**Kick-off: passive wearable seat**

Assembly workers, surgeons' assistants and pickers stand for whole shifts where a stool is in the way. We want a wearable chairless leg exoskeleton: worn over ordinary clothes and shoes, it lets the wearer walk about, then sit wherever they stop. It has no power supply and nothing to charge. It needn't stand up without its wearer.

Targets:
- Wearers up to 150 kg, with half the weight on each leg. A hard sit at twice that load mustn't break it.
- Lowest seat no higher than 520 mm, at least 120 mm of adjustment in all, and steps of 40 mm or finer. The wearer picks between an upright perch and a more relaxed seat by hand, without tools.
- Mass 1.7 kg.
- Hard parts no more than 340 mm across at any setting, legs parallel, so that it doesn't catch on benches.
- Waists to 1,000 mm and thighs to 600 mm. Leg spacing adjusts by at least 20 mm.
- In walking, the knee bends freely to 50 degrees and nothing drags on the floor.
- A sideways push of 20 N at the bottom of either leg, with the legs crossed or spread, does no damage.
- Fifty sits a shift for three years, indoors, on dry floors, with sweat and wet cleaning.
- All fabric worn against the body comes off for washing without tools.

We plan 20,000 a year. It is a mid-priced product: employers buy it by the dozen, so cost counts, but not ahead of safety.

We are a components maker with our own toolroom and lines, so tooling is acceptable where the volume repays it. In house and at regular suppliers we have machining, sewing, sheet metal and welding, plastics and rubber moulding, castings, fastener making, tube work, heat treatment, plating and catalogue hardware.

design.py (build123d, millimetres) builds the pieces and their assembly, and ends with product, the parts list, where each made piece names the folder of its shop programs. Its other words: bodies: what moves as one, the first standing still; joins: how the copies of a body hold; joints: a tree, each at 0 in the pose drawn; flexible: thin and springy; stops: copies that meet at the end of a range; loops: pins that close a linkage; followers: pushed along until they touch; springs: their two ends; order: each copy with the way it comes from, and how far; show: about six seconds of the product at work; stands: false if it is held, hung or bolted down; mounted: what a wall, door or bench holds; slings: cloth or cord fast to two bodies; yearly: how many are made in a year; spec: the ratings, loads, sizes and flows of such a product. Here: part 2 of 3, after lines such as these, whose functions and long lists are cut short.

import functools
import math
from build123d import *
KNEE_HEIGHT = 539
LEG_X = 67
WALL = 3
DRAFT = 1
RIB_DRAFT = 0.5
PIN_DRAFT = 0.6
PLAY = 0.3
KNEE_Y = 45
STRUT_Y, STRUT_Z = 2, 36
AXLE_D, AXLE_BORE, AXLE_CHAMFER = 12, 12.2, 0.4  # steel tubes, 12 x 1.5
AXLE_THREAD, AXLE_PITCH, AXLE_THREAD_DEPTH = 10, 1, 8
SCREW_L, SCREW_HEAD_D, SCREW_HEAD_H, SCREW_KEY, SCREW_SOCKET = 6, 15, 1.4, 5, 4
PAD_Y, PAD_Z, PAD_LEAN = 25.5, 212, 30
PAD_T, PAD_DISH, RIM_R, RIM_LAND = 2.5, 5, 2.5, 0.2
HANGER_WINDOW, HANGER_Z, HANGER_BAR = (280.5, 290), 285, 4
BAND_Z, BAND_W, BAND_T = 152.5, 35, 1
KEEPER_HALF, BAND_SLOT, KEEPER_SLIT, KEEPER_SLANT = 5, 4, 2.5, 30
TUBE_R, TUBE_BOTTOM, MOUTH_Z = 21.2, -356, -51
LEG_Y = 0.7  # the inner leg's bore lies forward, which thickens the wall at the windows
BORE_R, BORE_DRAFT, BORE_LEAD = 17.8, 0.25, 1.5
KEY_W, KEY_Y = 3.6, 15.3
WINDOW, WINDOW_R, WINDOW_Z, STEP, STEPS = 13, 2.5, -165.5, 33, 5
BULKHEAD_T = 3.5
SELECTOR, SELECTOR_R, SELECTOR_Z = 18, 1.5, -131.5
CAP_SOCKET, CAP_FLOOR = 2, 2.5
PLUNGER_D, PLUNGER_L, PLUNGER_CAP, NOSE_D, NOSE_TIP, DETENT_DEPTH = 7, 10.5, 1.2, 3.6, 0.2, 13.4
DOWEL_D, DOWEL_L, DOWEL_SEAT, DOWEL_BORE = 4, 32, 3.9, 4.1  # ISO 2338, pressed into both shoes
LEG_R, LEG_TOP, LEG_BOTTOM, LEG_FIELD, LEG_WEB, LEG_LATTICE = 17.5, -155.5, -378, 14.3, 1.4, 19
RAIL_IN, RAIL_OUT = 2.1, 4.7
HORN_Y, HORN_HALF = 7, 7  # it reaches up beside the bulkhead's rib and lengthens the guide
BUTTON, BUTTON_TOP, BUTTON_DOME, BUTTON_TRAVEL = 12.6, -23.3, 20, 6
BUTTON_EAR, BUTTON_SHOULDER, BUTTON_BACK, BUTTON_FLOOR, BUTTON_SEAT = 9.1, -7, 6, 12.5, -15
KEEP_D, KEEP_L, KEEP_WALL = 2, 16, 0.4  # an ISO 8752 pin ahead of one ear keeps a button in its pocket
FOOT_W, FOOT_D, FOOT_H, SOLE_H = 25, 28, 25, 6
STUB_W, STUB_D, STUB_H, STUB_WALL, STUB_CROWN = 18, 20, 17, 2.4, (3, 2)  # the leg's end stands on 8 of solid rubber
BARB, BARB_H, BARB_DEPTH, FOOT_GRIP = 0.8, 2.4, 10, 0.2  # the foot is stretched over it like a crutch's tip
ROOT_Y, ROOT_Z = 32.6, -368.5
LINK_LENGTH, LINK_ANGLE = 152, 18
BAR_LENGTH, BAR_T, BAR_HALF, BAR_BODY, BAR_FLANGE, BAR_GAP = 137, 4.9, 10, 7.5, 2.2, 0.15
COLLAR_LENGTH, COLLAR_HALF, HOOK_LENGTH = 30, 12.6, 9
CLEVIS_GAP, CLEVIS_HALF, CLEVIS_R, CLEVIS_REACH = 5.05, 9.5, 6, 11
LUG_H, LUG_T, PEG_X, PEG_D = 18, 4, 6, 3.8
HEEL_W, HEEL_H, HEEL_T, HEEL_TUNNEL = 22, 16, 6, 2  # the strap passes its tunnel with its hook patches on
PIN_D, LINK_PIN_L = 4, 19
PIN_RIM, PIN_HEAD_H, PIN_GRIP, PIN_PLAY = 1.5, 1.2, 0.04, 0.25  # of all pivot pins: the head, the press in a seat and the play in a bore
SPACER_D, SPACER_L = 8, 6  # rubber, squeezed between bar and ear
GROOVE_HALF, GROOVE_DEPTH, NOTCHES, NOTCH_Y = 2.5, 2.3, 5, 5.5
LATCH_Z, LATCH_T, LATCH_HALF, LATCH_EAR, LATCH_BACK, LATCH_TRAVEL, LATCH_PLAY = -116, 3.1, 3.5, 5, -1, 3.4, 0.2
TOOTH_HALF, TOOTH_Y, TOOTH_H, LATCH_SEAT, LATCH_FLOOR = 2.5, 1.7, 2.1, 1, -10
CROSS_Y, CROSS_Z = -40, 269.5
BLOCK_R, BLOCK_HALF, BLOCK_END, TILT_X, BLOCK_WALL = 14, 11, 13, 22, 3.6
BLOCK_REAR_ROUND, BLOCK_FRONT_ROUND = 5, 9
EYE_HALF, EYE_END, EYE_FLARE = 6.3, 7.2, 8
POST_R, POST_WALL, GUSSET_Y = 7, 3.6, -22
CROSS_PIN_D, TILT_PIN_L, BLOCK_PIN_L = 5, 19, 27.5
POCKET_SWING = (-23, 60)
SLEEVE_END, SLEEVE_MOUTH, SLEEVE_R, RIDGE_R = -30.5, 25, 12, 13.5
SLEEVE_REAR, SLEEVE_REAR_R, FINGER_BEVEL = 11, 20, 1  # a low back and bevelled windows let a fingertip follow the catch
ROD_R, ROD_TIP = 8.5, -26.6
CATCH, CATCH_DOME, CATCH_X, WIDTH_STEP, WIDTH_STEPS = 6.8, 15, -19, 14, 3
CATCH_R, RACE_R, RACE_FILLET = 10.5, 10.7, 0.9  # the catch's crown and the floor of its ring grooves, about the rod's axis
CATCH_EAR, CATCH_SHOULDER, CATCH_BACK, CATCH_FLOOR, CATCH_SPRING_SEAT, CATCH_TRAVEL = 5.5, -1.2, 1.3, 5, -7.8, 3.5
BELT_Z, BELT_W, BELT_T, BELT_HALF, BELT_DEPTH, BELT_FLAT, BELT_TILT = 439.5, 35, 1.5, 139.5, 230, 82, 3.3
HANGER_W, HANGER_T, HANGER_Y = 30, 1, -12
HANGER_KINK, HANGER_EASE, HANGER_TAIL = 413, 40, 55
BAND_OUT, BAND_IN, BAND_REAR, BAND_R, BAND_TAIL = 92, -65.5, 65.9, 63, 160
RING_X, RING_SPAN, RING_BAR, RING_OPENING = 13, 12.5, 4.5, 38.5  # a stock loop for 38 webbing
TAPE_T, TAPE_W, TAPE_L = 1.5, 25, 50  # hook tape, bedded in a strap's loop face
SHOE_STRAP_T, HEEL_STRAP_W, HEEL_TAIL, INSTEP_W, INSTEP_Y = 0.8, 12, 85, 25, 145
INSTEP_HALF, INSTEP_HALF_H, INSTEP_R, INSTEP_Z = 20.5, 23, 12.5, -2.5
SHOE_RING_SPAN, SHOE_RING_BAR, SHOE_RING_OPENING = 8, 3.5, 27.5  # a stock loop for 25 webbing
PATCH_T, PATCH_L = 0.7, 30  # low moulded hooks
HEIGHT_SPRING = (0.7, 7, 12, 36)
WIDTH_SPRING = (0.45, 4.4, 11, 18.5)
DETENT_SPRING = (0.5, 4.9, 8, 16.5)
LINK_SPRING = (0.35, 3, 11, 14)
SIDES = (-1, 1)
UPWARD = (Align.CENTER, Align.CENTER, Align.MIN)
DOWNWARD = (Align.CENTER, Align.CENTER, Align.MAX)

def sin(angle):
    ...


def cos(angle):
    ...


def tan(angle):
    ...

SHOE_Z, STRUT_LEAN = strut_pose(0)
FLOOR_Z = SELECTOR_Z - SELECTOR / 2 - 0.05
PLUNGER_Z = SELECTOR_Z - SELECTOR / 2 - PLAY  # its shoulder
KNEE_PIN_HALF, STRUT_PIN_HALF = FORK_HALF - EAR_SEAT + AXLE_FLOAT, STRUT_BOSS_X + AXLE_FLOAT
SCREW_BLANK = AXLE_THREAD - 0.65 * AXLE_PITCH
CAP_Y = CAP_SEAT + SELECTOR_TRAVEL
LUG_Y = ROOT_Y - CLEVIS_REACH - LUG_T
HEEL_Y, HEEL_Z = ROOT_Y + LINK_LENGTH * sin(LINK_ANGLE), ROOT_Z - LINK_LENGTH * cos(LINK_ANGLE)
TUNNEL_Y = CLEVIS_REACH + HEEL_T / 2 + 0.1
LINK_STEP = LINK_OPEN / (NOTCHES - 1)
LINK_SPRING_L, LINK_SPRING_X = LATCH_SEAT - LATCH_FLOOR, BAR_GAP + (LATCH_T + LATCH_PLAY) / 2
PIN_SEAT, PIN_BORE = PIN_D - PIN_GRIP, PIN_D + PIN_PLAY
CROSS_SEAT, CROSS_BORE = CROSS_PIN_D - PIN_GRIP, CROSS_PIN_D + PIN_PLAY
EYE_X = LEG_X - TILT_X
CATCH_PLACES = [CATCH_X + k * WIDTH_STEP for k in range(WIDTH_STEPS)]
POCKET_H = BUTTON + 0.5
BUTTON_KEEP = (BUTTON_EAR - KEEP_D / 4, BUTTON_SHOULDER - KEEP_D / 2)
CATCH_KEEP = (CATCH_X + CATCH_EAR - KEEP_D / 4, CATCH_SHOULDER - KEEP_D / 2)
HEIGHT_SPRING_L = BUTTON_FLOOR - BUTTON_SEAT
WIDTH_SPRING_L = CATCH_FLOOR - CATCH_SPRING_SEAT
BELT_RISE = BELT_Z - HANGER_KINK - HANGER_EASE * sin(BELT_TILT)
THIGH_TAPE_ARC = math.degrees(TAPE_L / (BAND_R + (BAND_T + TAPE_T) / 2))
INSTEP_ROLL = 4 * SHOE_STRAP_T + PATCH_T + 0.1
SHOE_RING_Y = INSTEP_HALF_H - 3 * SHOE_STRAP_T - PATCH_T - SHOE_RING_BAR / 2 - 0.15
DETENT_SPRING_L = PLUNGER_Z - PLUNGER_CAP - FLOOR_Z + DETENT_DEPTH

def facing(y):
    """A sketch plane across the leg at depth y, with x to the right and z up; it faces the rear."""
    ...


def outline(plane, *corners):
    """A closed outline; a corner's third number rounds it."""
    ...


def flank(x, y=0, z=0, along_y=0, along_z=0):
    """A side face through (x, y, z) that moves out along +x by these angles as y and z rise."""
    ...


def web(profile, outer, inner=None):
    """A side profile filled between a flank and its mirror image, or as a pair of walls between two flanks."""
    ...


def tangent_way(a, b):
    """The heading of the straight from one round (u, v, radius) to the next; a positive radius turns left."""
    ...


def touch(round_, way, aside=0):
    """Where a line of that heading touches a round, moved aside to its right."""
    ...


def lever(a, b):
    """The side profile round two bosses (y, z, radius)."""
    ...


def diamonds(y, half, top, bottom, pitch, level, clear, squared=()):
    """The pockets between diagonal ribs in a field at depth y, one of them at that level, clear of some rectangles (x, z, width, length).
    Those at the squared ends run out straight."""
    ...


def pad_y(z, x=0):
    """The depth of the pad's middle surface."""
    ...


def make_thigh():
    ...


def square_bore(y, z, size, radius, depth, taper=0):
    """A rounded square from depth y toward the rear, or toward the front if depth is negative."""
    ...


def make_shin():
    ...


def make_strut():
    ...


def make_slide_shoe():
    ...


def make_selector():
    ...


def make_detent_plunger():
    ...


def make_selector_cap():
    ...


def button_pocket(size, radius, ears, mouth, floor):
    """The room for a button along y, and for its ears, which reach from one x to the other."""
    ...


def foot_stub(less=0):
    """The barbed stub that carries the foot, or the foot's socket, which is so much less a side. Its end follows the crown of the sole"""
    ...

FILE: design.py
@functools.cache
def make_inner_leg():
    """About its own axis. Two rails and two flanks carry the bending; diamond ribs brace them on both sides of a middle web."""
    top, bottom, crown, horn = WINDOW_Z - POCKET_H / 2 - 3.5, LEG_BOTTOM + 3, LEG_R * tan(DRAFT), FLOOR_Z - BULKHEAD_T - PLAY
    depth = LEG_R + 1 - LEG_WEB / 2
    with BuildPart() as leg:
        revolve(outline(Plane.XZ, (0, LEG_BOTTOM), (LEG_R - 3, LEG_BOTTOM), (LEG_R, LEG_BOTTOM + 3), (LEG_R, horn - 1.5), (LEG_R - 1, horn), (0, horn)))
        ends = outline(Plane.YZ, (0, LEG_BOTTOM + 0.02), (2 * LEG_R, LEG_BOTTOM + 2 * crown), (2 * LEG_R, LEG_TOP - 2 * crown), (0, LEG_TOP - 0.02),
                       (1.2 - LEG_R, LEG_TOP - crown), (-LEG_R - 1, LEG_TOP - 3), (-LEG_R - 1, LEG_BOTTOM + crown))
        with BuildPart(mode=Mode.INTERSECT):
            extrude(ends, amount=2 * LEG_R, both=True)
            add(web(outline(Plane.YZ, (HORN_Y, LEG_TOP - 1), (HORN_Y, horn - crown), (LEG_R + 1, horn - 0.02), (LEG_R + 1, LEG_TOP - 1)), flank(HORN_HALF, HORN_Y, 0, RIB_DRAFT)))
        keyway = outline(Plane.YZ, (HORN_Y - 1, horn + 1), (HORN_Y - 1, LEG_TOP - crown), (KEY_Y - PLAY, LEG_TOP - crown - 0.2), (KEY_Y - PLAY, ROOT_Z), (TUBE_R, ROOT_Z), (TUBE_R, horn + 1))
        add(web(keyway, flank(RAIL_IN + 0.02, LEG_R + 1, 0, RIB_DRAFT)), mode=Mode.SUBTRACT)
        with BuildSketch(facing(LUG_Y)):
            with Locations((0, ROOT_Z)):
                RectangleRounded(2 * CLEVIS_HALF, LUG_H, 1.5)
        extrude(amount=LUG_Y - 8, taper=-RIB_DRAFT)
        with Locations((0, 0, LEG_BOTTOM)):
            add(foot_stub())
        for side in SIDES:
            with BuildSketch(facing(side * STUB_D / 2)):  # the stub is cored between three walls
                with Locations((0, LEG_BOTTOM - (STUB_H - WALL - 1) / 2)):
                    with GridLocations((STUB_W - STUB_WALL) / 2, 1, 2, 1):
                        RectangleRounded((STUB_W - 3 * STUB_WALL) / 2, STUB_H - WALL - 1.2, 0.8)
            extrude(amount=side * (STUB_D - LEG_WEB) / 2, taper=RIB_DRAFT, mode=Mode.SUBTRACT)
        with BuildSketch(facing(LEG_R + 1)):  # coring and peg holes in the lug's seat
            with Locations(*[(0, ROOT_Z + side * 5.4) for side in SIDES]):
                Rectangle(2 * CLEVIS_HALF - 4, 3)
            with Locations(*[(side * PEG_X, ROOT_Z) for side in SIDES]):
                Rectangle(PEG_D + 0.2, PEG_D + 0.2)
            with Locations(*[(side * (LEG_FIELD - 1.6), ROOT_Z + 1) for side in SIDES]):
                Rectangle(3.2, LUG_H - 4)
            with Locations((0, ROOT_Z)):
                Circle(1.5)  # pilot for ST3.5
        extrude(amount=depth, taper=RIB_DRAFT, mode=Mode.SUBTRACT)
        for side in SIDES:
            with BuildSketch(facing(side * (LEG_R + 1))):
                with Locations(*[(x * (LEG_FIELD - 1.4), WINDOW_Z) for x in SIDES]):
                    Rectangle(2.8, POCKET_H + 2)
            extrude(amount=side * depth, taper=RIB_DRAFT, mode=Mode.SUBTRACT)
        with Locations((0, 0, WINDOW_Z)):
            add(button_pocket(BUTTON, WINDOW_R - 0.5, (-BUTTON_EAR, BUTTON_EAR), -LEG_R, BUTTON_FLOOR), mode=Mode.SUBTRACT)
        with Locations((*BUTTON_KEEP, LEG_TOP + 1)):
            Cylinder(KEEP_D / 2, KEEP_L + 1.5, align=DOWNWARD, mode=Mode.SUBTRACT)
        rails = [(side * (RAIL_IN + RAIL_OUT) / 2, top, RAIL_OUT - RAIL_IN, 2 * (top - LEG_BOTTOM)) for side in SIDES]
        level, over_lug = bottom + LEG_LATTICE / 2, ROOT_Z + LUG_H / 2 + 0.5
        extrude(diamonds(-LEG_R - 1, LEG_FIELD, top, bottom, LEG_LATTICE, level, rails, [top]), amount=-depth, taper=RIB_DRAFT, clean=False, mode=Mode.SUBTRACT)
        extrude(diamonds(LEG_R + 1, LEG_FIELD, top, over_lug, LEG_LATTICE, level, rails, [top, over_lug]), amount=depth, taper=RIB_DRAFT, clean=False, mode=Mode.SUBTRACT)
    return leg.part


def push_button(size, radius, dome, top, shoulder, back, ears, spring, seat):
    """A square button along y with a domed top and a spring bore. An ear stops on the pin that keeps it in."""
    with BuildPart() as button:
        add(square_bore(shoulder, 0, size, radius, shoulder - top + 1, RIB_DRAFT))
        with BuildSketch():
            with BuildLine():
                cap = CenterArc((0, top + dome), dome, -90, 75)
                Polyline(cap @ 1, ((cap @ 1).X, back), (0, back), cap @ 0)
            make_face()
        revolve(axis=Axis.Y, mode=Mode.INTERSECT)
        add(square_bore(shoulder, 0, size, radius, shoulder - back, RIB_DRAFT))
        with BuildSketch(facing(shoulder)):
            with Locations((sum(ears) / 2, 0)):
                RectangleRounded(ears[1] - ears[0], size / 3, 0.6)
        extrude(amount=shoulder - back, taper=RIB_DRAFT)
        bore, core, skin = spring[1] / 2 + 0.15, spring[1] / 2 - spring[0] - 0.2, top + size / 4
        revolve(outline(Plane.XY, (0, skin), (core - 0.1, skin), (core, seat), (bore, seat), (bore + (back - seat) * tan(PIN_DRAFT), back), (0, back)), Axis.Y, mode=Mode.SUBTRACT)
    return button.part


def make_height_button():
    return push_button(BUTTON, WINDOW_R - 0.2, BUTTON_DOME, BUTTON_TOP, BUTTON_SHOULDER, BUTTON_BACK, (-BUTTON_EAR, BUTTON_EAR), HEIGHT_SPRING, BUTTON_SEAT)


def make_foot():
    """A closed cap of 70 Shore A: nothing hard lies in its sole."""
    with BuildPart() as foot:
        with BuildSketch():
            RectangleRounded(FOOT_W, FOOT_D, 4)
        extrude(amount=-FOOT_H - 1, taper=RIB_DRAFT)
        sole = outline(Plane.YZ, (-FOOT_D / 2 - 1, 1), (-FOOT_D / 2 - 1, SOLE_H + 0.6 - FOOT_H), (-5, -FOOT_H, 14), (5, -FOOT_H, 14), (FOOT_D / 2 + 1, SOLE_H + 0.6 - FOOT_H), (FOOT_D / 2 + 1, 1))
        extrude(sole, amount=FOOT_W, both=True, mode=Mode.INTERSECT)
        fillet([e for e in foot.edges() if max(v.Z for v in e.vertices()) < SOLE_H + 2 - FOOT_H and (e @ 0).X * (e @ 1).X > 0 or abs(e.center().Y) > FOOT_D / 2 - 1 and e.center().Z < SOLE_H + 2 - FOOT_H], 1.5)
        with Locations(*[Location((0, y, -FOOT_H + abs(y) / 12), (0, 90, 0)) for y in (-4.5, 0, 4.5)]):
            Cylinder(0.8, 2 * FOOT_W, mode=Mode.SUBTRACT)  # tread
        add(foot_stub(FOOT_GRIP), mode=Mode.SUBTRACT)
    return foot.part


# ---- Shoe link
def clevis_bore():
    with BuildPart() as bore:
        Cylinder(PIN_SEAT / 2, 2 * CLEVIS_HALF + 1, rotation=(0, 90, 0))
    return bore.part


def clevis(way, height):
    """Two ears round a pin along x, on a plate that lies CLEVIS_REACH away along y."""
    root = way * (CLEVIS_REACH + 1)
    with BuildSketch(Plane.YZ) as profile:
        add(Plane.YZ.to_local_coords(lever((0, 0, CLEVIS_R), (root, 0, height / 2 - 0.8))))
        with Locations((root + way * height, 0)):
            Rectangle(2 * height, 2 * height, mode=Mode.SUBTRACT)
    with BuildPart() as ears:
        add(web(profile.sketch, flank(CLEVIS_HALF - 0.1, 0, 0, way * RIB_DRAFT), flank(CLEVIS_GAP, 0, 0, -way * RIB_DRAFT)))
        add(clevis_bore(), mode=Mode.SUBTRACT)
    return ears.part


def make_link_lug():
    with BuildPart() as lug:
        with BuildSketch(facing(-CLEVIS_REACH - LUG_T)):
            RectangleRounded(2 * CLEVIS_HALF + 1, LUG_H, 1.5)
        extrude(amount=-LUG_T, taper=DRAFT)
        add(clevis(-1, LUG_H - 2))
        with BuildSketch(facing(-CLEVIS_REACH - LUG_T)):
            with Locations(*[(side * PEG_X, 0) for side in SIDES]):
                RectangleRounded(PEG_D, PEG_D, 0.8)
        extrude(amount=WALL, taper=2 * DRAFT)
        with BuildSketch(facing(-CLEVIS_REACH)):
            Circle(1.9)  # clears ST3.5
        extrude(amount=LUG_T, mode=Mode.SUBTRACT)
    return lug.part


def make_heel_fitting():
    with BuildPart() as heel:
        with BuildSketch(facing(CLEVIS_REACH + HEEL_T)):
            RectangleRounded(HEEL_W, HEEL_H, 1.2)
        extrude(amount=HEEL_T, taper=DRAFT)
        add(clevis(1, HEEL_H - 1))
        with BuildSketch(Plane.YZ):
            with Locations((TUNNEL_Y, 0)):
                RectangleRounded(HEEL_TUNNEL, HEEL_STRAP_W + 0.6, 0.4)
        extrude(amount=HEEL_W, both=True, taper=-RIB_DRAFT, mode=Mode.SUBTRACT)
    return heel.part


def bar_hollows():
    """In a bar's sliding face: the groove and notches for the other bar's catch, and the pocket for its own, with the spring's channel"""
    face, clear = Plane.YZ.offset(BAR_GAP), LATCH_EAR + WALL
    shoulder, back = NOTCH_Y - LATCH_PLAY, LATCH_BACK - LATCH_TRAVEL - LATCH_PLAY
    with BuildPart() as hollows:
        with BuildSketch(face):
            for start, end in ((-BAR_HALF, LATCH_Z + clear), (LATCH_Z - clear, 4 - BAR_LENGTH)):
                with Locations((0, (start + end) / 2)):
                    SlotOverall(start - end, 2 * GROOVE_HALF, rotation=90)
            with Locations(*[(NOTCH_Y / 2, -LINK_LENGTH - k * LINK_STEP - LATCH_Z) for k in range(NOTCHES)]):
                RectangleRounded(NOTCH_Y, 2 * (TOOTH_HALF + LATCH_PLAY), 0.5)
        extrude(amount=GROOVE_DEPTH, taper=DRAFT)
        with BuildSketch(Plane.YZ.offset(-BAR_T - 0.1)):  # the collar's side is open for the catch's head
            with Locations((COLLAR_HALF, LATCH_Z)):
                Rectangle(2 * (COLLAR_HALF - BAR_HALF), 2 * (LATCH_HALF + LATCH_PLAY) + 0.3)
        extrude(amount=BAR_T + BAR_GAP + 0.1, taper=DRAFT)
        with BuildSketch(face):
            for start, end, half in ((LATCH_FLOOR, 0, LINK_SPRING[1] / 2), (back, shoulder, LATCH_EAR), (0, COLLAR_HALF + 1, LATCH_HALF)):
                with Locations(((start + end) / 2, LATCH_Z)):
                    Rectangle(end - start, 2 * (half + LATCH_PLAY))
        extrude(amount=LATCH_T + LATCH_PLAY, taper=RIB_DRAFT)
    return hollows.part


@functools.cache
def make_link_bar():
    """Two of these lie face to face. Each one's hooks run on the other's flange, and their collars meet at full length."""
    tip, collar, start = -BAR_LENGTH, COLLAR_LENGTH - BAR_LENGTH, -SPACER_D / 2
    face = Plane.YZ.offset(BAR_GAP)
    with BuildPart() as bar:
        with BuildSketch(face):
            with Locations((0, collar / 2 - 1)):
                SlotCenterToCenter(2 - collar, 2 * BAR_BODY, rotation=90)
        extrude(amount=BAR_T - BAR_GAP, taper=DRAFT)
        fillet(bar.faces().sort_by(Axis.X)[-1].edges(), 0.8)
        flange = outline(face, (-BAR_BODY + 1, start), (-BAR_HALF, start - 2), (-BAR_HALF, collar - 1), (BAR_HALF, collar - 1), (BAR_HALF, start - 2), (BAR_BODY - 1, start))
        extrude(flange, amount=BAR_FLANGE - BAR_GAP, dir=(1, 0, 0))
        with BuildSketch(face):
            with Locations((0, (tip + collar) / 2)):
                RectangleRounded(2 * COLLAR_HALF, COLLAR_LENGTH, 1)
        extrude(amount=BAR_T - BAR_GAP, taper=DRAFT)
        with BuildSketch(face):
            with Locations(*[(side * (COLLAR_HALF + BAR_HALF + 0.2) / 2, (tip + collar) / 2) for side in SIDES]):
                RectangleRounded(COLLAR_HALF - BAR_HALF - 0.2, COLLAR_LENGTH, 1)
        extrude(amount=-BAR_T - BAR_GAP, taper=DRAFT)
        with BuildSketch(Plane.YZ.offset(-BAR_T)):
            with Locations(*[(side * (BAR_BODY + PLAY + 1.6), tip + HOOK_LENGTH / 2 + 0.2) for side in SIDES]):
                Rectangle(3.2, HOOK_LENGTH - 0.4)
        extrude(amount=BAR_T - BAR_FLANGE - 0.2)
        add(bar_hollows(), mode=Mode.SUBTRACT)
        Cylinder(PIN_BORE / 2, 4 * BAR_T, rotation=(0, 90, 0), mode=Mode.SUBTRACT)
    return bar.part


def make_right_link_bar():
    return mirror(make_link_bar(), about=Plane.XZ)


def make_link_catch():
    """Pushed in from the link's front edge, it moves its tooth from a notch into the groove. Its ears keep it in the collar"""
    face, shoulder, head = Plane.YZ.offset(BAR_GAP + LATCH_PLAY / 2), NOTCH_Y - LATCH_PLAY - 0.05, BAR_HALF + LATCH_TRAVEL + 0.4
    end, seat = COLLAR_HALF + LATCH_TRAVEL + 1, LINK_SPRING[1] / 2 + LATCH_PLAY
    edge = [(LATCH_SEAT, seat), (LATCH_BACK, seat), (LATCH_BACK, LATCH_EAR), (shoulder, LATCH_EAR), (shoulder, LATCH_HALF), (end, LATCH_HALF, 1)]
    with BuildPart() as catch:
        extrude(outline(face, *edge, *[(u, -v, *rest) for u, v, *rest in reversed(edge)]), amount=LATCH_T, dir=(1, 0, 0), taper=RIB_DRAFT)
        with BuildSketch(face):
            with Locations(((TOOTH_Y + shoulder) / 2, 0)):
                RectangleRounded(shoulder - TOOTH_Y, 2 * TOOTH_HALF, 0.5)
        extrude(amount=-TOOTH_H - 2 * BAR_GAP - LATCH_PLAY / 2, taper=DRAFT)
        with BuildSketch(face):
            with Locations(((head + end) / 2, 0)):
                RectangleRounded(end - head, 2 * LATCH_HALF, 1)
        extrude(amount=-LATCH_T, taper=DRAFT)
    return catch.part


# ---- Cross link
def block_slot():
    """The end block's clevis, drafted from its middle toward top and bottom."""
    floor = TILT_X - EYE_END - 0.15
    with BuildPart() as slot:
        with BuildSketch():
            with Locations((floor, 0)):
                Rectangle(3 * BLOCK_R, 2 * EYE_HALF + 0.4, align=(Align.MIN, Align.CENTER))
        extrude(amount=BLOCK_R + 1, both=True, taper=-RIB_DRAFT)
    return slot.part

def block_pocket():
    """The room in which the pad's post swings, open to the front and to the outer end."""
    inward, outward = POCKET_SWING
    r, floor, front, end = POST_R + 0.15, BLOCK_WALL - BLOCK_HALF, BLOCK_HALF + 1, -BLOCK_END - 1
    right, left = TILT_X - EYE_END - BLOCK_WALL - 0.6, BLOCK_WALL - BLOCK_END
    corners = [(right, floor, 1), (right + 0.1, (right + 0.1 - r / cos(inward)) / tan(-inward)), (r / cos(inward) - front * tan(inward), front), (end, front),
               *[(x, (-x - r / cos(outward)) / tan(outward)) for x in (end, left - 0.1)], (left, floor, 1.5)]
    half = BLOCK_R - BLOCK_WALL
    with BuildPart() as pocket:
        extrude(outline(Plane.XY, *corners), amount=BLOCK_R, both=True)
        extrude(outline(Plane.YZ, (floor - 1, 0.1 - half), (front, -half - 0.1), (front, half + 0.1), (floor - 1, half - 0.1)), amount=TILT_X, both=True, mode=Mode.INTERSECT)
    return pocket.part


def make_end_block():
    with BuildPart() as block:
        with BuildSketch(facing(0)):
            with BuildLine():
                FilletPolyline((TILT_X, BLOCK_R), (-BLOCK_END, BLOCK_R), (-BLOCK_END, -BLOCK_R), (TILT_X, -BLOCK_R), radius=3)
                CenterArc((TILT_X, 0), BLOCK_R, -90, 180)
            make_face()
        extrude(amount=BLOCK_HALF, both=True, taper=RIB_DRAFT)
        fillet(block.faces().sort_by(Axis.Y)[0].edges(), 2.5)
        end, far = BLOCK_END + 0.2, TILT_X + 2 * BLOCK_R
        plan = outline(Plane.XY, (-end, -BLOCK_HALF - 0.2, BLOCK_REAR_ROUND), (far, -BLOCK_HALF - 0.2), (far, BLOCK_HALF + 0.2), (-end, BLOCK_HALF + 0.2, BLOCK_FRONT_ROUND))
        extrude(plan, amount=2 * BLOCK_R, both=True, mode=Mode.INTERSECT)
        add([block_pocket(), block_slot()], mode=Mode.SUBTRACT)
        Cylinder(CROSS_SEAT / 2, 3 * BLOCK_R, mode=Mode.SUBTRACT)
        with BuildSketch(facing(BLOCK_HALF)):
            with Locations((TILT_X, 0)):
                Circle(CROSS_SEAT / 2)
        extrude(amount=PIN_HEAD_H + TILT_PIN_L + 0.4, mode=Mode.SUBTRACT)  # blind at the rear
        with BuildSketch(facing(BLOCK_HALF)):
            with Locations((TILT_X, 0)):
                Circle(CROSS_PIN_D / 2 + PIN_RIM + 0.2)
        extrude(amount=PIN_HEAD_H, taper=2 * DRAFT, mode=Mode.SUBTRACT)  # the head lies flush
    return block.part


def eye(side, neck):
    """The flat eye at one end of the cross link, round about its pin, and cored from the front."""
    half = EYE_END / cos(EYE_FLARE) + (EYE_X - neck) * tan(EYE_FLARE)
    with BuildPart() as part:
        with BuildSketch(facing(0)):
            with BuildLine():
                end = ThreePointArc(*[(side * (EYE_X + EYE_END * cos(angle)), EYE_END * sin(angle)) for angle in (EYE_FLARE - 90, 0, 90 - EYE_FLARE)])
                Polyline(end @ 1, (side * neck, half), (side * neck, -half), end @ 0)
            make_face()
        extrude(amount=EYE_HALF, both=True, taper=RIB_DRAFT)
        with BuildSketch(facing(EYE_HALF)):
            start, stop = neck + 2.5, EYE_X - 3
            Polygon(*[(side * x, way * (half - (x - neck) * tan(EYE_FLARE) - BLOCK_WALL)) for x, way in ((start, -1), (stop, -1), (stop, 1), (start, 1))[::side]], align=None)
            with Locations((side * EYE_X, 0)):
                Circle(CROSS_BORE / 2 + BLOCK_WALL + 0.4, mode=Mode.SUBTRACT)
        extrude(amount=2 * EYE_HALF - WALL, taper=DRAFT, mode=Mode.SUBTRACT)
        with BuildSketch(facing(EYE_HALF)):
            with Locations((side * EYE_X, 0)):
                Circle(CROSS_BORE / 2 + 0.1)
        extrude(amount=2 * EYE_HALF, taper=PIN_DRAFT, mode=Mode.SUBTRACT)
    return part.part


def sleeve_bore():
    end, radius = ROD_TIP - 0.6, ROD_R + 0.15
    mouth = radius + (SLEEVE_MOUTH - end) * tan(BORE_DRAFT)
    with BuildPart() as bore:
        revolve(outline(Plane.XY, (end, 0), (end, radius), (SLEEVE_MOUTH - 0.6, mouth), (SLEEVE_MOUTH, mouth + 0.6), (SLEEVE_MOUTH, 0)), Axis.X)
    return bore.part


def catch_windows():
    """Three ring grooves take the width catch and let it run all round, so a swinging leg meets no stop. Each opens to the rear in a window."""
    half, reach = CATCH / 2 + PLAY, 2 * RIDGE_R
    race = lever((0, 0, RACE_R), (-reach, 0, RACE_R + reach * sin(RIB_DRAFT)))
    bevel = outline(Plane.XY, *[(way * (half + rise), FINGER_BEVEL - SLEEVE_REAR - rise) for way, rise in ((-1, 0), (1, 0), (1, 2), (-1, 2))])
    with BuildPart() as window:
        add(web(race, flank(half - 0.05, 0, 0, -RIB_DRAFT)))
        fillet([e for e in window.edges() if (e @ 0).X * (e @ 1).X > 1], RACE_FILLET)
        extrude(bevel, amount=RIDGE_R, both=True)
    with BuildPart() as windows:
        with Locations(*[(x, 0, 0) for x in CATCH_PLACES]):
            add(window.part)
    return windows.part


def make_link_sleeve():
    half, fall = CATCH / 2 + PLAY, RIDGE_R * tan(2 * DRAFT)
    with BuildPart() as sleeve:
        revolve(outline(Plane.XY, (SLEEVE_END, 0), (SLEEVE_END, EYE_HALF - 1), (SLEEVE_END + 1.2, RIDGE_R), (SLEEVE_MOUTH - 5, RIDGE_R), (SLEEVE_MOUTH - 4, SLEEVE_R + 0.5),
                        (SLEEVE_MOUTH - 0.5, SLEEVE_R + 0.5), (SLEEVE_MOUTH, ROD_R + 1.5), (SLEEVE_MOUTH, 0)), Axis.X)
        with Locations((0, SLEEVE_REAR_R - SLEEVE_REAR, 0)):
            Cylinder(SLEEVE_REAR_R, 2 * LEG_X, rotation=(0, 90, 0), mode=Mode.INTERSECT)
        with BuildPart(mode=Mode.PRIVATE) as flats:
            add(web(outline(Plane.YZ, (-RIDGE_R, SLEEVE_R - fall), (0, SLEEVE_R), (RIDGE_R, SLEEVE_R - fall), (RIDGE_R, 2 * RIDGE_R), (-RIDGE_R, 2 * RIDGE_R)), flank(half + 0.4, 0, SLEEVE_R, 0, 20)))
            mirror(about=Plane.XY)
        with Locations(*[(x, 0, 0) for x in CATCH_PLACES]):
            add(flats.part, mode=Mode.SUBTRACT)
        add(eye(-1, -SLEEVE_END - 2))
        add(sleeve_bore(), mode=Mode.SUBTRACT)
        add(catch_windows(), mode=Mode.SUBTRACT)
    return sleeve.part


def make_link_rod():
    collar = SLEEVE_MOUTH + 0.1
    with BuildPart() as rod:
        revolve(outline(Plane.XY, (ROD_TIP, 0), (ROD_TIP, 1), (ROD_TIP + 0.5, ROD_R - 0.8), (ROD_TIP + 1.3, ROD_R), (collar, ROD_R), (collar, ROD_R + 1.5), (collar + 0.5, RIDGE_R), (collar + 3, RIDGE_R), (collar + 4.2, EYE_HALF - 1), (collar + 4.2, 0)), Axis.X)
        add(eye(1, collar + 2))
        with Locations((CATCH_X, 0, 0)):
            add(button_pocket(CATCH - 0.2, 1.1, (0, CATCH_EAR - 0.1), -ROD_R - 0.5, CATCH_FLOOR), mode=Mode.SUBTRACT)
        with Locations(CATCH_KEEP):
            Cylinder(KEEP_D / 2, 2 * RIDGE_R, mode=Mode.SUBTRACT)
        with BuildSketch(facing(ROD_R + 0.5)):  # coring
            with Locations(*[(CATCH_X + 13.5 + k * 12.5, 0) for k in range(3)]):
                RectangleRounded(10.5, 7.6, 1)
        extrude(amount=2 * ROD_R - 3.5, taper=DRAFT, mode=Mode.SUBTRACT)
    return rod.part


def make_width_catch():
    """Its one ear points away from the rod's tip, so the walls that take the link's pull stay whole."""
    with BuildPart() as catch:
        add(push_button(CATCH, 1, CATCH_DOME, -CATCH_R, CATCH_SHOULDER, CATCH_BACK, (0, CATCH_EAR), WIDTH_SPRING, CATCH_SPRING_SEAT))
        Cylinder(CATCH_R + 0.05, 2 * CATCH, rotation=(0, 90, 0), mode=Mode.INTERSECT)  # its edges clear the groove's floor
    return catch.part


# ---- Pins and springs
def axle(half):
    """A knee or strut pin: a tube along z, tapped at both ends."""
    r, bore, thread = AXLE_D / 2, (AXLE_THREAD - AXLE_PITCH) / 2, AXLE_THREAD / 2
    with BuildPart() as pin:
        revolve(outline(Plane.XZ, (bore, 0), (r, 0), (r, half - AXLE_CHAMFER), (r - AXLE_CHAMFER, half), (thread, half), (thread, half - AXLE_THREAD_DEPTH), (bore, half - AXLE_THREAD_DEPTH)))
        mirror(about=Plane.XY)
    return pin.part


def make_knee_pin():
    return axle(KNEE_PIN_HALF)


def make_strut_pin():
    return axle(STRUT_PIN_HALF)


def screw_profile(thread):
    """Radius and height round a pin screw whose threaded length has that diameter; its low head bears on z = 0."""
    r, neck = SCREW_HEAD_D / 2, SCREW_BLANK / 2
    shank = [(neck - 0.3, -SCREW_L), (thread / 2, 0.6 - SCREW_L), (thread / 2, -AXLE_PITCH), (neck, 0.2 - AXLE_PITCH), (neck, 0)]
    return [(0, -SCREW_L), *shank, (r, 0), (r, SCREW_HEAD_H - 0.6), (r - 1, SCREW_HEAD_H), (0, SCREW_HEAD_H)]


def make_pin_screw():
    with BuildPart() as screw:
        revolve(outline(Plane.XZ, *screw_profile(AXLE_THREAD)))
        with BuildSketch(Plane.XY.offset(SCREW_HEAD_H)):
            RegularPolygon(SCREW_KEY / 2, 6, major_radius=False)
        extrude(amount=-SCREW_SOCKET, mode=Mode.SUBTRACT)
    return screw.part


def pin_profile(d, length):
    """Radius and height round a flat-headed pivot pin; it is knurled under its head, which bears on z = 0."""
    r, head = d / 2, d / 2 + PIN_RIM
    return [(0, -length), (r - 0.4, -length), (r, 0.8 - length), (r, 0), (head, 0), (head, PIN_HEAD_H - 0.4), (head - 0.5, PIN_HEAD_H), (0, PIN_HEAD_H)]


def make_link_pin():
    with BuildPart() as pin:
        revolve(outline(Plane.XZ, *pin_profile(PIN_D, LINK_PIN_L)))
    return pin.part


def make_tilt_pin():
    with BuildPart() as pin:
        revolve(outline(Plane.XZ, *pin_profile(CROSS_PIN_D, TILT_PIN_L)))
    return pin.part


def make_block_pin():
    with BuildPart() as pin:
        revolve(outline(Plane.XZ, *pin_profile(CROSS_PIN_D, BLOCK_PIN_L)))
    return pin.part


def sleeve_of(outside, bore, length):
    with BuildPart() as part:
        Cylinder(outside / 2, length, align=UPWARD)
        Cylinder(bore / 2, length, align=UPWARD, mode=Mode.SUBTRACT)
    return part.part


def make_height_spring():
    return sleeve_of(HEIGHT_SPRING[1], HEIGHT_SPRING[1] - 2 * HEIGHT_SPRING[0], HEIGHT_SPRING_L)


def make_width_spring():
    return sleeve_of(WIDTH_SPRING[1], WIDTH_SPRING[1] - 2 * WIDTH_SPRING[0], WIDTH_SPRING_L)


def make_link_spring():
    return sleeve_of(LINK_SPRING[1], LINK_SPRING[1] - 2 * LINK_SPRING[0], LINK_SPRING_L)


def make_detent_spring():
    return sleeve_of(DETENT_SPRING[1], DETENT_SPRING[1] - 2 * DETENT_SPRING[0], DETENT_SPRING_L)


# ---- Textiles: each strap's middle line runs from end to end over rounds (u, v, radius)
def strap(path, thickness, width):
    ways = [tangent_way(a, b) for a, b in zip(path, path[1:])]
    with BuildPart() as part:
        with BuildSketch():
            with BuildLine():
                for aside in (thickness / 2, -thickness / 2):
                    for a, b, way in zip(path, path[1:], ways):
                        Line(touch(a, way, aside), touch(b, way, aside))
                    for round_, before, after in zip(path[1:], ways, ways[1:]):
                        ThreePointArc(touch(round_, before, aside), touch(round_, before + turn(round_, before, after) / 2, aside), touch(round_, after, aside))
                for end, way in ((path[0], ways[0]), (path[-1], ways[-1])):
                    Line(touch(end, way, thickness / 2), touch(end, way, -thickness / 2))
            make_face()
        extrude(amount=width / 2, both=True)
    return part.part


def turn(round_, before, after):
    """The angle through which a strap turns on a round."""
    return (after - before) % 360 if round_[2] > 0 else -((before - after) % 360)


def beyond(round_, way, length):
    """The end of a strap that leaves a round with that heading."""
    u, v = touch(round_, way)
    return u + length * cos(way), v + length * sin(way), 0


def belt_path():
    """1.4 turns as it is drawn; its end hooks on anywhere along its loop face, for waists to 1160, and to 1500 stretched."""
    side, lap, front_r = BELT_HALF - BELT_T / 2, BELT_T + TAPE_T, 110
    corner, x, y = side - BELT_FLAT, side - front_r, BELT_DEPTH - front_r
    first = (-x, y, front_r - lap)
    return [beyond(first, 240, -1), first, (-BELT_FLAT, corner - lap, corner - lap), (BELT_FLAT, corner, corner), (x, y, front_r), (-x, y, front_r),
            (-BELT_FLAT, corner - lap, corner), (BELT_FLAT - 10, -lap, 0)]


def hanger_path():
    """Down from the belt, round the bar in the pad's window, and up again to hook on its own loop face; it lets out by 120."""
    r = 1.5 * HANGER_T
    kink, bar = (HANGER_Y - HANGER_EASE, HANGER_KINK, -HANGER_EASE), (pad_y(HANGER_Z), HANGER_Z, (HANGER_BAR + HANGER_T) / 2 + 0.1)
    tail = (*kink[:2], HANGER_EASE + HANGER_T + TAPE_T)
    return [beyond(kink, BELT_TILT - 90, -BELT_RISE - BELT_W), kink, (HANGER_Y - r, HANGER_WINDOW[1], -r), bar, tail, beyond(tail, BELT_TILT + 90, HANGER_TAIL)]


def band_rounds(extra):
    """The inner and the outer round of the thigh strap's loop, or of a layer that lies outside it."""
    reach = BAND_R + TAPE_T + 1.5 * BAND_T
    return [(x, BAND_REAR + BAND_R, BAND_R + extra) for x in (BAND_IN + reach, BAND_OUT - reach)]


def thigh_strap_path():
    """Round the thigh and behind the pad's keeper. Both ends turn back through the ring and hook on its loop face, for thighs to 700 before it stretches."""
    fold, slot, x = (RING_BAR + BAND_T) / 2 + 0.05, 1.5 * BAND_T, KEEPER_HALF + BAND_T
    front, behind = BAND_REAR + 2 * BAND_R + fold, pad_y(BAND_Z + BAND_W / 2) - PAD_T / 2 / cos(PAD_LEAN) - BAND_T / 2 - 0.6
    (inner, outer), (first, last) = band_rounds(0), [(u, v, -r) for u, v, r in band_rounds(BAND_T + TAPE_T)]
    return [beyond(first, BAND_TAIL, -1), first, (RING_X - RING_SPAN / 2, front, -fold), inner, (-x - slot, BAND_REAR - slot, -slot), (slot - x, behind + slot, slot),
            (x - slot, behind + slot, slot), (x + slot, BAND_REAR - slot, -slot), outer, (RING_X + RING_SPAN / 2, front, -fold), last, beyond(last, -BAND_TAIL, 1)]


def heel_strap_path():
    """Each end turns round the instep strap and hooks back on itself. The two eyes slide along the instep strap to the shoe's sides, and let out by 30."""
    r, easy, fold = 2.5, 20, (INSTEP_ROLL + SHOE_STRAP_T) / 2 + 0.1
    out, end = INSTEP_HALF + SHOE_STRAP_T / 2 + 0.1, INSTEP_Y + INSTEP_W / 2
    x, tail, neck = out - 2 * fold, out - 2 * fold + SHOE_STRAP_T + PATCH_T, INSTEP_Y - INSTEP_W / 2 - 0.5
    right = [(x - r, TUNNEL_Y + r, r), (x + fold, end, -fold), (out - easy, neck, -easy), (tail + easy, neck - 17, easy), (tail, end - HEEL_TAIL, 0)]
    return [(-u, v, radius) for u, v, radius in reversed(right)] + right


def instep_rounds(radius, drop=0):
    """One turn of the roll, from its upper left corner; the upper corners may lie lower, and a negative radius turns the other way round."""
    u, v = INSTEP_HALF - INSTEP_R, INSTEP_HALF_H - INSTEP_R
    corners = [(-u, v - drop, radius), (-u, -v, radius), (u, -v, radius), (u, v - drop, radius)]
    return corners if radius > 0 else corners[::-1]


def instep_strap_path():
    """One end goes round the ring's left bar and is box-stitched back on itself over a lap of 44. The other goes round the shoe, turns back through the ring, and hooks
    on the loop face. It takes shoes of 270 to 360 before it stretches, and is rolled up as it is packed. The inner turns are"""
    fold, drop = (SHOE_RING_BAR + SHOE_STRAP_T) / 2 + 0.05, SHOE_RING_BAR + 0.5
    outer, lap = INSTEP_R - SHOE_STRAP_T / 2, INSTEP_R - INSTEP_ROLL + SHOE_STRAP_T / 2
    sewn, loop = instep_rounds(-lap, drop)[2:], instep_rounds(lap + SHOE_STRAP_T + 0.02, drop)
    tail = instep_rounds(SHOE_STRAP_T + PATCH_T - outer) + instep_rounds(-outer)
    return [beyond(sewn[0], 170, -0.5), *sewn, (-SHOE_RING_SPAN / 2, SHOE_RING_Y, fold), *loop, (SHOE_RING_SPAN / 2, SHOE_RING_Y, -fold), *tail, beyond(tail[-1], 0, 1.2)]


def make_waist_belt():
    return strap(belt_path(), BELT_T, BELT_W)


def make_hanger_strap():
    return strap(hanger_path(), HANGER_T, HANGER_W)


def make_thigh_strap():
    return strap(thigh_strap_path(), BAND_T, BAND_W)


def make_heel_strap():
    return strap(heel_strap_path(), SHOE_STRAP_T, HEEL_STRAP_W)


def make_instep_strap():
    return strap(instep_strap_path(), SHOE_STRAP_T, INSTEP_W)


# ---- Bought parts
def make_hook_tape():
    with BuildPart() as tape:
        Box(TAPE_L, TAPE_T, TAPE_W)
    return tape.part


def make_curved_tape():
    radius = BAND_R + (BAND_T + TAPE_T) / 2
    with BuildPart() as tape:
        with BuildSketch(Plane.XZ):
            with Locations((radius, 0)):
                Rectangle(TAPE_T, TAPE_W)
        revolve(revolution_arc=THIGH_TAPE_ARC)
    return tape.part


def make_instep_patch():
    corner = instep_rounds(SHOE_STRAP_T + PATCH_T / 2 - INSTEP_R)[-1]
    return strap([beyond(corner, 90, -21), corner, beyond(corner, 0, 0.4)], PATCH_T, INSTEP_W)


def make_heel_patch():
    with BuildPart() as patch:
        Box(PATCH_T, PATCH_L, HEEL_STRAP_W)
    return patch.part


def strap_ring(span, bar, opening):
    with BuildPart() as ring:
        with BuildLine(Plane.XZ) as line:
            FilletPolyline(*[(a * span / 2, b * (opening + bar) / 2) for a, b in ((-1, -1), (1, -1), (1, 1), (-1, 1))], radius=0.85 * bar, close=True)
        with BuildSketch(Plane((span / 2, 0, 0))):
            Circle(bar / 2)
        sweep(path=line.line)
    return ring.part


def tapping_screw(d, length):  # ISO 7049
    with BuildPart() as screw:
        revolve(outline(Plane.XZ, (0, -length), (0.1 * d, -length), (d / 2, 0.8 * d - length), (d / 2, 0), (0.95 * d, 0), (0.95 * d, 0.48 * d), (0.62 * d, 0.83 * d), (0, 0.83 * d)))
        with BuildSketch(Plane.XY.offset(0.83 * d)):
            Rectangle(d, 0.22 * d)
            Rectangle(0.22 * d, d)
        extrude(amount=-0.45 * d, mode=Mode.SUBTRACT)
    return screw.part


def make_dowel():
    with BuildPart() as dowel:
        Cylinder(DOWEL_D / 2, DOWEL_L, align=UPWARD)
        chamfer(dowel.edges().filter_by(GeomType.CIRCLE), 0.4)
    return dowel.part


def make_keep_pin():  # ISO 8752
    with BuildPart() as pin:
        Cylinder(KEEP_D / 2, KEEP_L, align=DOWNWARD)
        chamfer(pin.edges().filter_by(GeomType.CIRCLE), KEEP_WALL, KEEP_WALL / 2)
        Cylinder(KEEP_D / 2 - KEEP_WALL, KEEP_L, align=DOWNWARD, mode=Mode.SUBTRACT)
        with Locations((0, -KEEP_D / 2, 0)):
            Box(0.24, KEEP_D, KEEP_L, align=DOWNWARD, mode=Mode.SUBTRACT)
    return pin.part


# ---- Places
LEGS = [Pos(side * LEG_X, 0, KNEE_HEIGHT) for side in SIDES]
INNERS = [leg * Pos(0, LEG_Y, 0) for leg in LEGS]
TO_X, TO_MINUS_X, TO_Y, TO_MINUS_Y = Rot(0, 90, 0), Rot(0, -90, 0), Rot(-90, 0, 0), Rot(90, 0, 0)  # turn a piece's z that way
FLIPS = [Rot(0, 180, 0), Rot(0, 0, 0)]
CROSS = Pos(0, CROSS_Y, KNEE_HEIGHT + CROSS_Z)
BLOCKS = [Pos(-LEG_X, 0, 0) * CROSS, Pos(LEG_X, 0, 0) * CROSS * Rot(0, 180, 0)]
KINK = Pos(0, HANGER_Y - HANGER_EASE, HANGER_KINK) * Rot(BELT_TILT, 0, 0) * Pos(0, HANGER_EASE, 0)
BELT = Pos(0, 0, KNEE_HEIGHT) * KINK * Pos(0, -(HANGER_T + BELT_T) / 2, BELT_RISE + BELT_W / 2)
BANDS = [leg * Pos(0, 0, BAND_Z) * flip for leg, flip in zip(LEGS, FLIPS)]
ROOTS = [inner * Pos(0, ROOT_Y, ROOT_Z) for inner in INNERS]
HEELS = [inner * Pos(0, HEEL_Y, HEEL_Z) for inner in INNERS]
ROLLS = [place * Pos(0, INSTEP_Y, INSTEP_Z) * TO_MINUS_Y for place in HEELS]
INWARD = [Rot(0, 0, 0), Rot(0, 0, 180)]  # the bar from the leg lies on the inner side, the bar from the heel on the outer
BARS = [[root * Rot(LINK_ANGLE, 0, 0) * way, heel * Rot(LINK_ANGLE, 0, 0) * way * Rot(0, 180, 0)] for root, heel, way in zip(ROOTS, HEELS, INWARD)]
LATCHES = [lower * Pos(0, 0, LATCH_Z) * way for (_, lower), way in zip(BARS, (Rot(0, 0, 0), Rot(180, 0, 0)))]
SPACER_SET = Pos(0, 0, (CLEVIS_GAP - BAR_GAP - SPACER_L) / 2)

if __name__ == "__main__":
    thigh, shin, strut, inner_leg = make_thigh(), make_shin(), make_strut(), make_inner_leg()
    shoe, selector, cap, plunger, button, foot = make_slide_shoe(), make_selector(), make_selector_cap(), make_detent_plunger(), make_height_button(), make_foot()
    lug, bar, right_bar, link_catch, heel = make_link_lug(), make_link_bar(), make_right_link_bar(), make_link_catch(), make_heel_fitting()
    block, link_pin, tilt_pin, block_pin = make_end_block(), make_link_pin(), make_tilt_pin(), make_block_pin()
    knee_pin, strut_pin, pin_screw, dowel, keep_pin = make_knee_pin(), make_strut_pin(), make_pin_screw(), make_dowel(), make_keep_pin()
    height_spring, detent_spring, link_spring = make_height_spring(), make_detent_spring(), make_link_spring()
    hanger, band, heel_strap, instep = make_hanger_strap(), make_thigh_strap(), make_heel_strap(), make_instep_strap()
    tape, curved_tape, instep_patch, heel_patch = make_hook_tape(), make_curved_tape(), make_instep_patch(), make_heel_patch()
    ring, shoe_ring = strap_ring(RING_SPAN, RING_BAR, RING_OPENING), strap_ring(SHOE_RING_SPAN, SHOE_RING_BAR, SHOE_RING_OPENING)
    spacer, cap_screw, lug_screw = sleeve_of(SPACER_D, PIN_D + 0.1, SPACER_L), tapping_screw(2.9, 13), tapping_screw(3.5, 13)
    folds = [Pos(x, y, 0) * Rot(0, 0, angle) for (x, y, _), angle in zip(band_rounds(0), (90 + BAND_TAIL - THIGH_TAPE_ARC, 90 - BAND_TAIL))]
    tail_x, tail_y, _ = heel_strap_path()[-1]
    assembly = Compound(children=[
        BELT * make_waist_belt(),  # Waist belt-1
        BELT * Pos(belt_path()[-1][0] - TAPE_L / 2, -(BELT_T + TAPE_T) / 2, 0) * tape,  # Hook tape-1
        *[leg * KINK * Pos(0, (HANGER_T + TAPE_T) / 2, HANGER_TAIL - TAPE_L / 2) * Rot(0, 90, 0) * tape for leg in LEGS],  # Hook tape
        *[leg * Plane.YZ.location * hanger for leg in LEGS],  # Hanger strap
        *[leg * thigh for leg in LEGS],  # Thigh
        *[place * band for place in BANDS],  # Thigh strap
        *[place * fold * curved_tape for place in BANDS for fold in folds],  # Thigh tape
        *[place * Pos(RING_X, thigh_strap_path()[2][1], 0) * ring for place in BANDS],  # Strap ring
        *[place * block for place in BLOCKS],  # End block
        *[Pos(side * LEG_X, 0, -BLOCK_R + 0.08) * CROSS * Rot(180, 0, 0) * block_pin for side in SIDES],  # Block pin
        *[Pos(side * EYE_X, BLOCK_HALF - PIN_HEAD_H, 0) * CROSS * TO_Y * tilt_pin for side in SIDES],  # Tilt pin
        CROSS * make_link_sleeve(),  # Link sleeve-1
        CROSS * make_link_rod(),  # Link rod-1
        CROSS * Pos(CATCH_X, 0, 0) * make_width_catch(),  # Width catch-1
        CROSS * Pos(CATCH_X, CATCH_FLOOR, 0) * TO_MINUS_Y * make_width_spring(),  # Width spring-1
        *[leg * shin for leg in LEGS],  # Shin
        *[leg * Pos(0, KNEE_Y, 0) * TO_X * knee_pin for leg in LEGS],  # Knee pin
        *[leg * Pos(0, KNEE_Y, 0) * flip * Pos(KNEE_PIN_HALF, 0, 0) * TO_X * pin_screw for leg in LEGS for flip in FLIPS],  # Pin screw
        *[leg * Pos(0, STRUT_Y, STRUT_Z) * Rot(STRUT_LEAN, 0, 0) * strut for leg in LEGS],  # Strut
        *[leg * Pos(0, STRUT_Y, STRUT_Z) * TO_X * strut_pin for leg in LEGS],  # Strut pin
        *[leg * Pos(0, STRUT_Y, STRUT_Z) * flip * Pos(STRUT_PIN_HALF, 0, 0) * TO_X * pin_screw for leg in LEGS for flip in FLIPS],  # Pin screw
        *[leg * Pos(-DOWEL_L / 2, 0, SHOE_Z) * TO_X * dowel for leg in LEGS],  # Shoe dowel
        *[leg * Pos(0, 0, SHOE_Z) * half_turn * shoe for leg in LEGS for half_turn in INWARD],  # Slide shoe
        *[leg * Pos(0, 0, SELECTOR_Z) * selector for leg in LEGS],  # Selector
        *[leg * Pos(0, CAP_Y, SELECTOR_Z) * cap for leg in LEGS],  # Selector cap
        *[leg * Pos(0, CAP_Y + CAP_SOCKET + CAP_FLOOR, SELECTOR_Z) * TO_Y * cap_screw for leg in LEGS],  # Cap screw
        *[leg * Pos(0, 0, PLUNGER_Z) * plunger for leg in LEGS],  # Detent plunger
        *[leg * Pos(0, 0, FLOOR_Z - DETENT_DEPTH) * detent_spring for leg in LEGS],  # Detent spring
        *[inner * inner_leg for inner in INNERS],  # Inner leg
        *[inner * Pos(0, 0, WINDOW_Z) * button for inner in INNERS],  # Height button
        *[inner * Pos(0, BUTTON_FLOOR, WINDOW_Z) * TO_MINUS_Y * height_spring for inner in INNERS],  # Height spring
        *[inner * Pos(*BUTTON_KEEP, LEG_TOP - 0.3) * keep_pin for inner in INNERS],  # Button pin
        CROSS * Pos(*CATCH_KEEP, KEEP_L / 2) * keep_pin,  # Button pin-3
        *[inner * Pos(0, 0, LEG_BOTTOM) * foot for inner in INNERS],  # Foot
        *[root * lug for root in ROOTS],  # Link lug
        *[root * Pos(0, -CLEVIS_REACH, 0) * TO_Y * lug_screw for root in ROOTS],  # Lug screw
        *[place * bar for place in BARS[0]],  # Link bar
        *[place * right_bar for place in BARS[1]],  # Right link bar
        *[place * link_catch for place in LATCHES],  # Link catch
        *[place * Pos(LINK_SPRING_X, LATCH_FLOOR, 0) * TO_Y * link_spring for place in LATCHES],  # Link spring
        *[place * way * Pos(CLEVIS_HALF - 0.05, 0, 0) * TO_X * link_pin for places in (ROOTS, HEELS) for place, way in zip(places, INWARD)],  # Link pin
        *[root * way * TO_MINUS_X * SPACER_SET * spacer for root, way in zip(ROOTS, INWARD)],  # Link spacer
        *[place * way * TO_X * SPACER_SET * spacer for place, way in zip(HEELS, INWARD)],  # Link spacer
        *[place * heel for place in HEELS],  # Heel fitting
        *[place * heel_strap for place in HEELS],  # Heel strap
        *[place * Pos(side * (tail_x - (SHOE_STRAP_T + PATCH_T) / 2), tail_y + PATCH_L / 2, 0) * heel_patch for place in HEELS for side in SIDES],  # Heel patch
        *[roll * instep for roll in ROLLS],  # Instep strap
        *[roll * instep_patch for roll in ROLLS],  # Hook patch
        *[roll * Pos(0, SHOE_RING_Y, 0) * shoe_ring for roll in ROLLS],  # Shoe ring
    ])


# ---- The product
GREY, RED, NYLON = "#4c4c4e plastic", "#e81414 plastic", "PA6-GF30"
BLACK_ZINC = "blackened steel"  # zinc with a black passivation
LEG_LOAD, SEAT_REACH, LOAD_LEAN = 736, 190, 16  # newtons on one pad, their arm about the knee, and their lean to the shin at its longest
LINK_PULL = 250  # newtons along the cross link, when 20 at a foot cross the legs and the pads lean on each other
HANDS, BAR_NAMES = (("left", 1), ("right", 2)), ("Link bar", "Right link bar")


def made(name, material, finish, **more):
    return name, {"folder": name.lower().replace(" ", "_"), "material": material, "finish": finish, **more}


def point(place, *offset):
    return [round(v, 3) for v in (place * Pos(*offset)).position] if offset else [round(v, 3) for v in place.position]


def hinge(name, on, moves, at, axis, **more):
    return {"name": name, "type": "hinge", "on": on, "moves": moves, "at": at, "axis": axis, **more}

def slide(name, on, moves, at, axis, **more):
    return {**hinge(name, on, moves, at, axis, **more), "type": "slide"}


def put(copies, way=None, travel=None, **more):
    return {"put": copies if isinstance(copies, list) else [copies], **({"from": way, "travel": travel} if way else {}), **more}


def axle_threads(half):
    return [{"male": False, "d": AXLE_THREAD, "pitch": AXLE_PITCH, "from": [0, 0, side * half], "to": [0, 0, side * (half - AXLE_THREAD_DEPTH)]} for side in SIDES]


SCREW_THREAD = {"male": True, "d": AXLE_THREAD, "pitch": AXLE_PITCH, "from": [0, 0, -SCREW_L], "to": [0, 0, -AXLE_PITCH]}
LINK_OUT, LATCH_IN = [0, sin(LINK_ANGLE), -cos(LINK_ANGLE)], [0, -cos(LINK_ANGLE), -sin(LINK_ANGLE)]
ROOT_RANGE, HEEL_RANGE = [-20, 145], [-168, 24]
SPLAY_RANGE, TILT_RANGE = [-19.5, POCKET_SWING[1]], [-37, 82]  # inward the link comes to lie on the pad's rim, or one leg on the other
STRIDE = 108  # raised so far, a leg comes to the soft belt
HOOK_ON = BAR_LENGTH - HOOK_LENGTH + SPACER_D / 2 - 0.5 - LINK_LENGTH  # pushed so far shut, the hooks clear the flanges

bodies = {
    "belt": ["Waist belt-1", "Hook tape-1", "Hook tape-2", "Hook tape-3", "Hanger strap-1", "Hanger strap-2"],
    "sleeve": ["Link sleeve-1"], "rod": ["Link rod-1", "Width spring-1", "Button pin-3"], "catch": ["Width catch-1"],
}
joints = [
    # "hand" is the wearer, whose thighs and shoes move and hold these joints through the straps
    hinge("hip", "belt", "left thigh", point(LEGS[0], 0, pad_y(HANGER_Z), HANGER_Z), [1, 0, 0], range=[-9, 100], holds_by="hand"),
    # One leg swings inward only as the other swings out
    hinge("left splay", "left thigh", "left block", point(BLOCKS[0]), [0, 0, -1], range=SPLAY_RANGE, after={"right splay": 30}, holds_by="hand"),
    hinge("left tilt", "left block", "sleeve", point(CROSS, -EYE_X, 0, 0), [0, -1, 0], range=TILT_RANGE, after={"right tilt": 30}, holds_by="hand"),
    # The catch holds the slide only; the turn is free and has no stop, so that the legs swing past each other in walking
    {"name": "cross link", "type": "turn-slide", "on": "sleeve", "moves": "rod", "at": point(CROSS), "axis": [1, 0, 0], "range": {"slide": [0, WIDTH_STEP * (WIDTH_STEPS - 1)], "turn": [-STRIDE, STRIDE]},
     "after": {"width catch": CATCH_TRAVEL}, "comes_out": True, "holds_by": ["Width catch-1", "Link sleeve-1"]},
    slide("width catch", "rod", "catch", point(CROSS, CATCH_X, 0, 0), [0, 1, 0], range=[0, CATCH_TRAVEL]),
    hinge("right tilt", "rod", "right block", point(CROSS, EYE_X, 0, 0), [0, -1, 0], range=TILT_RANGE, after={"left tilt": 30}, holds_by="hand"),
    hinge("right splay", "right block", "right thigh", point(BLOCKS[1]), [0, 0, -1], range=SPLAY_RANGE, after={"left splay": 30}, holds_by="hand"),
]
joins = [["Button pin-3", "Link rod-1", "press"], ["Hook tape-1", "Waist belt-1", "sew"]]
springs = [{"copy": "Width spring-1", "from": ["rod", point(CROSS, CATCH_X, CATCH_FLOOR, 0)], "to": ["catch", point(CROSS, CATCH_X, CATCH_FLOOR - WIDTH_SPRING_L, 0)]}]
stops, loops, followers, order = [], [], [], []
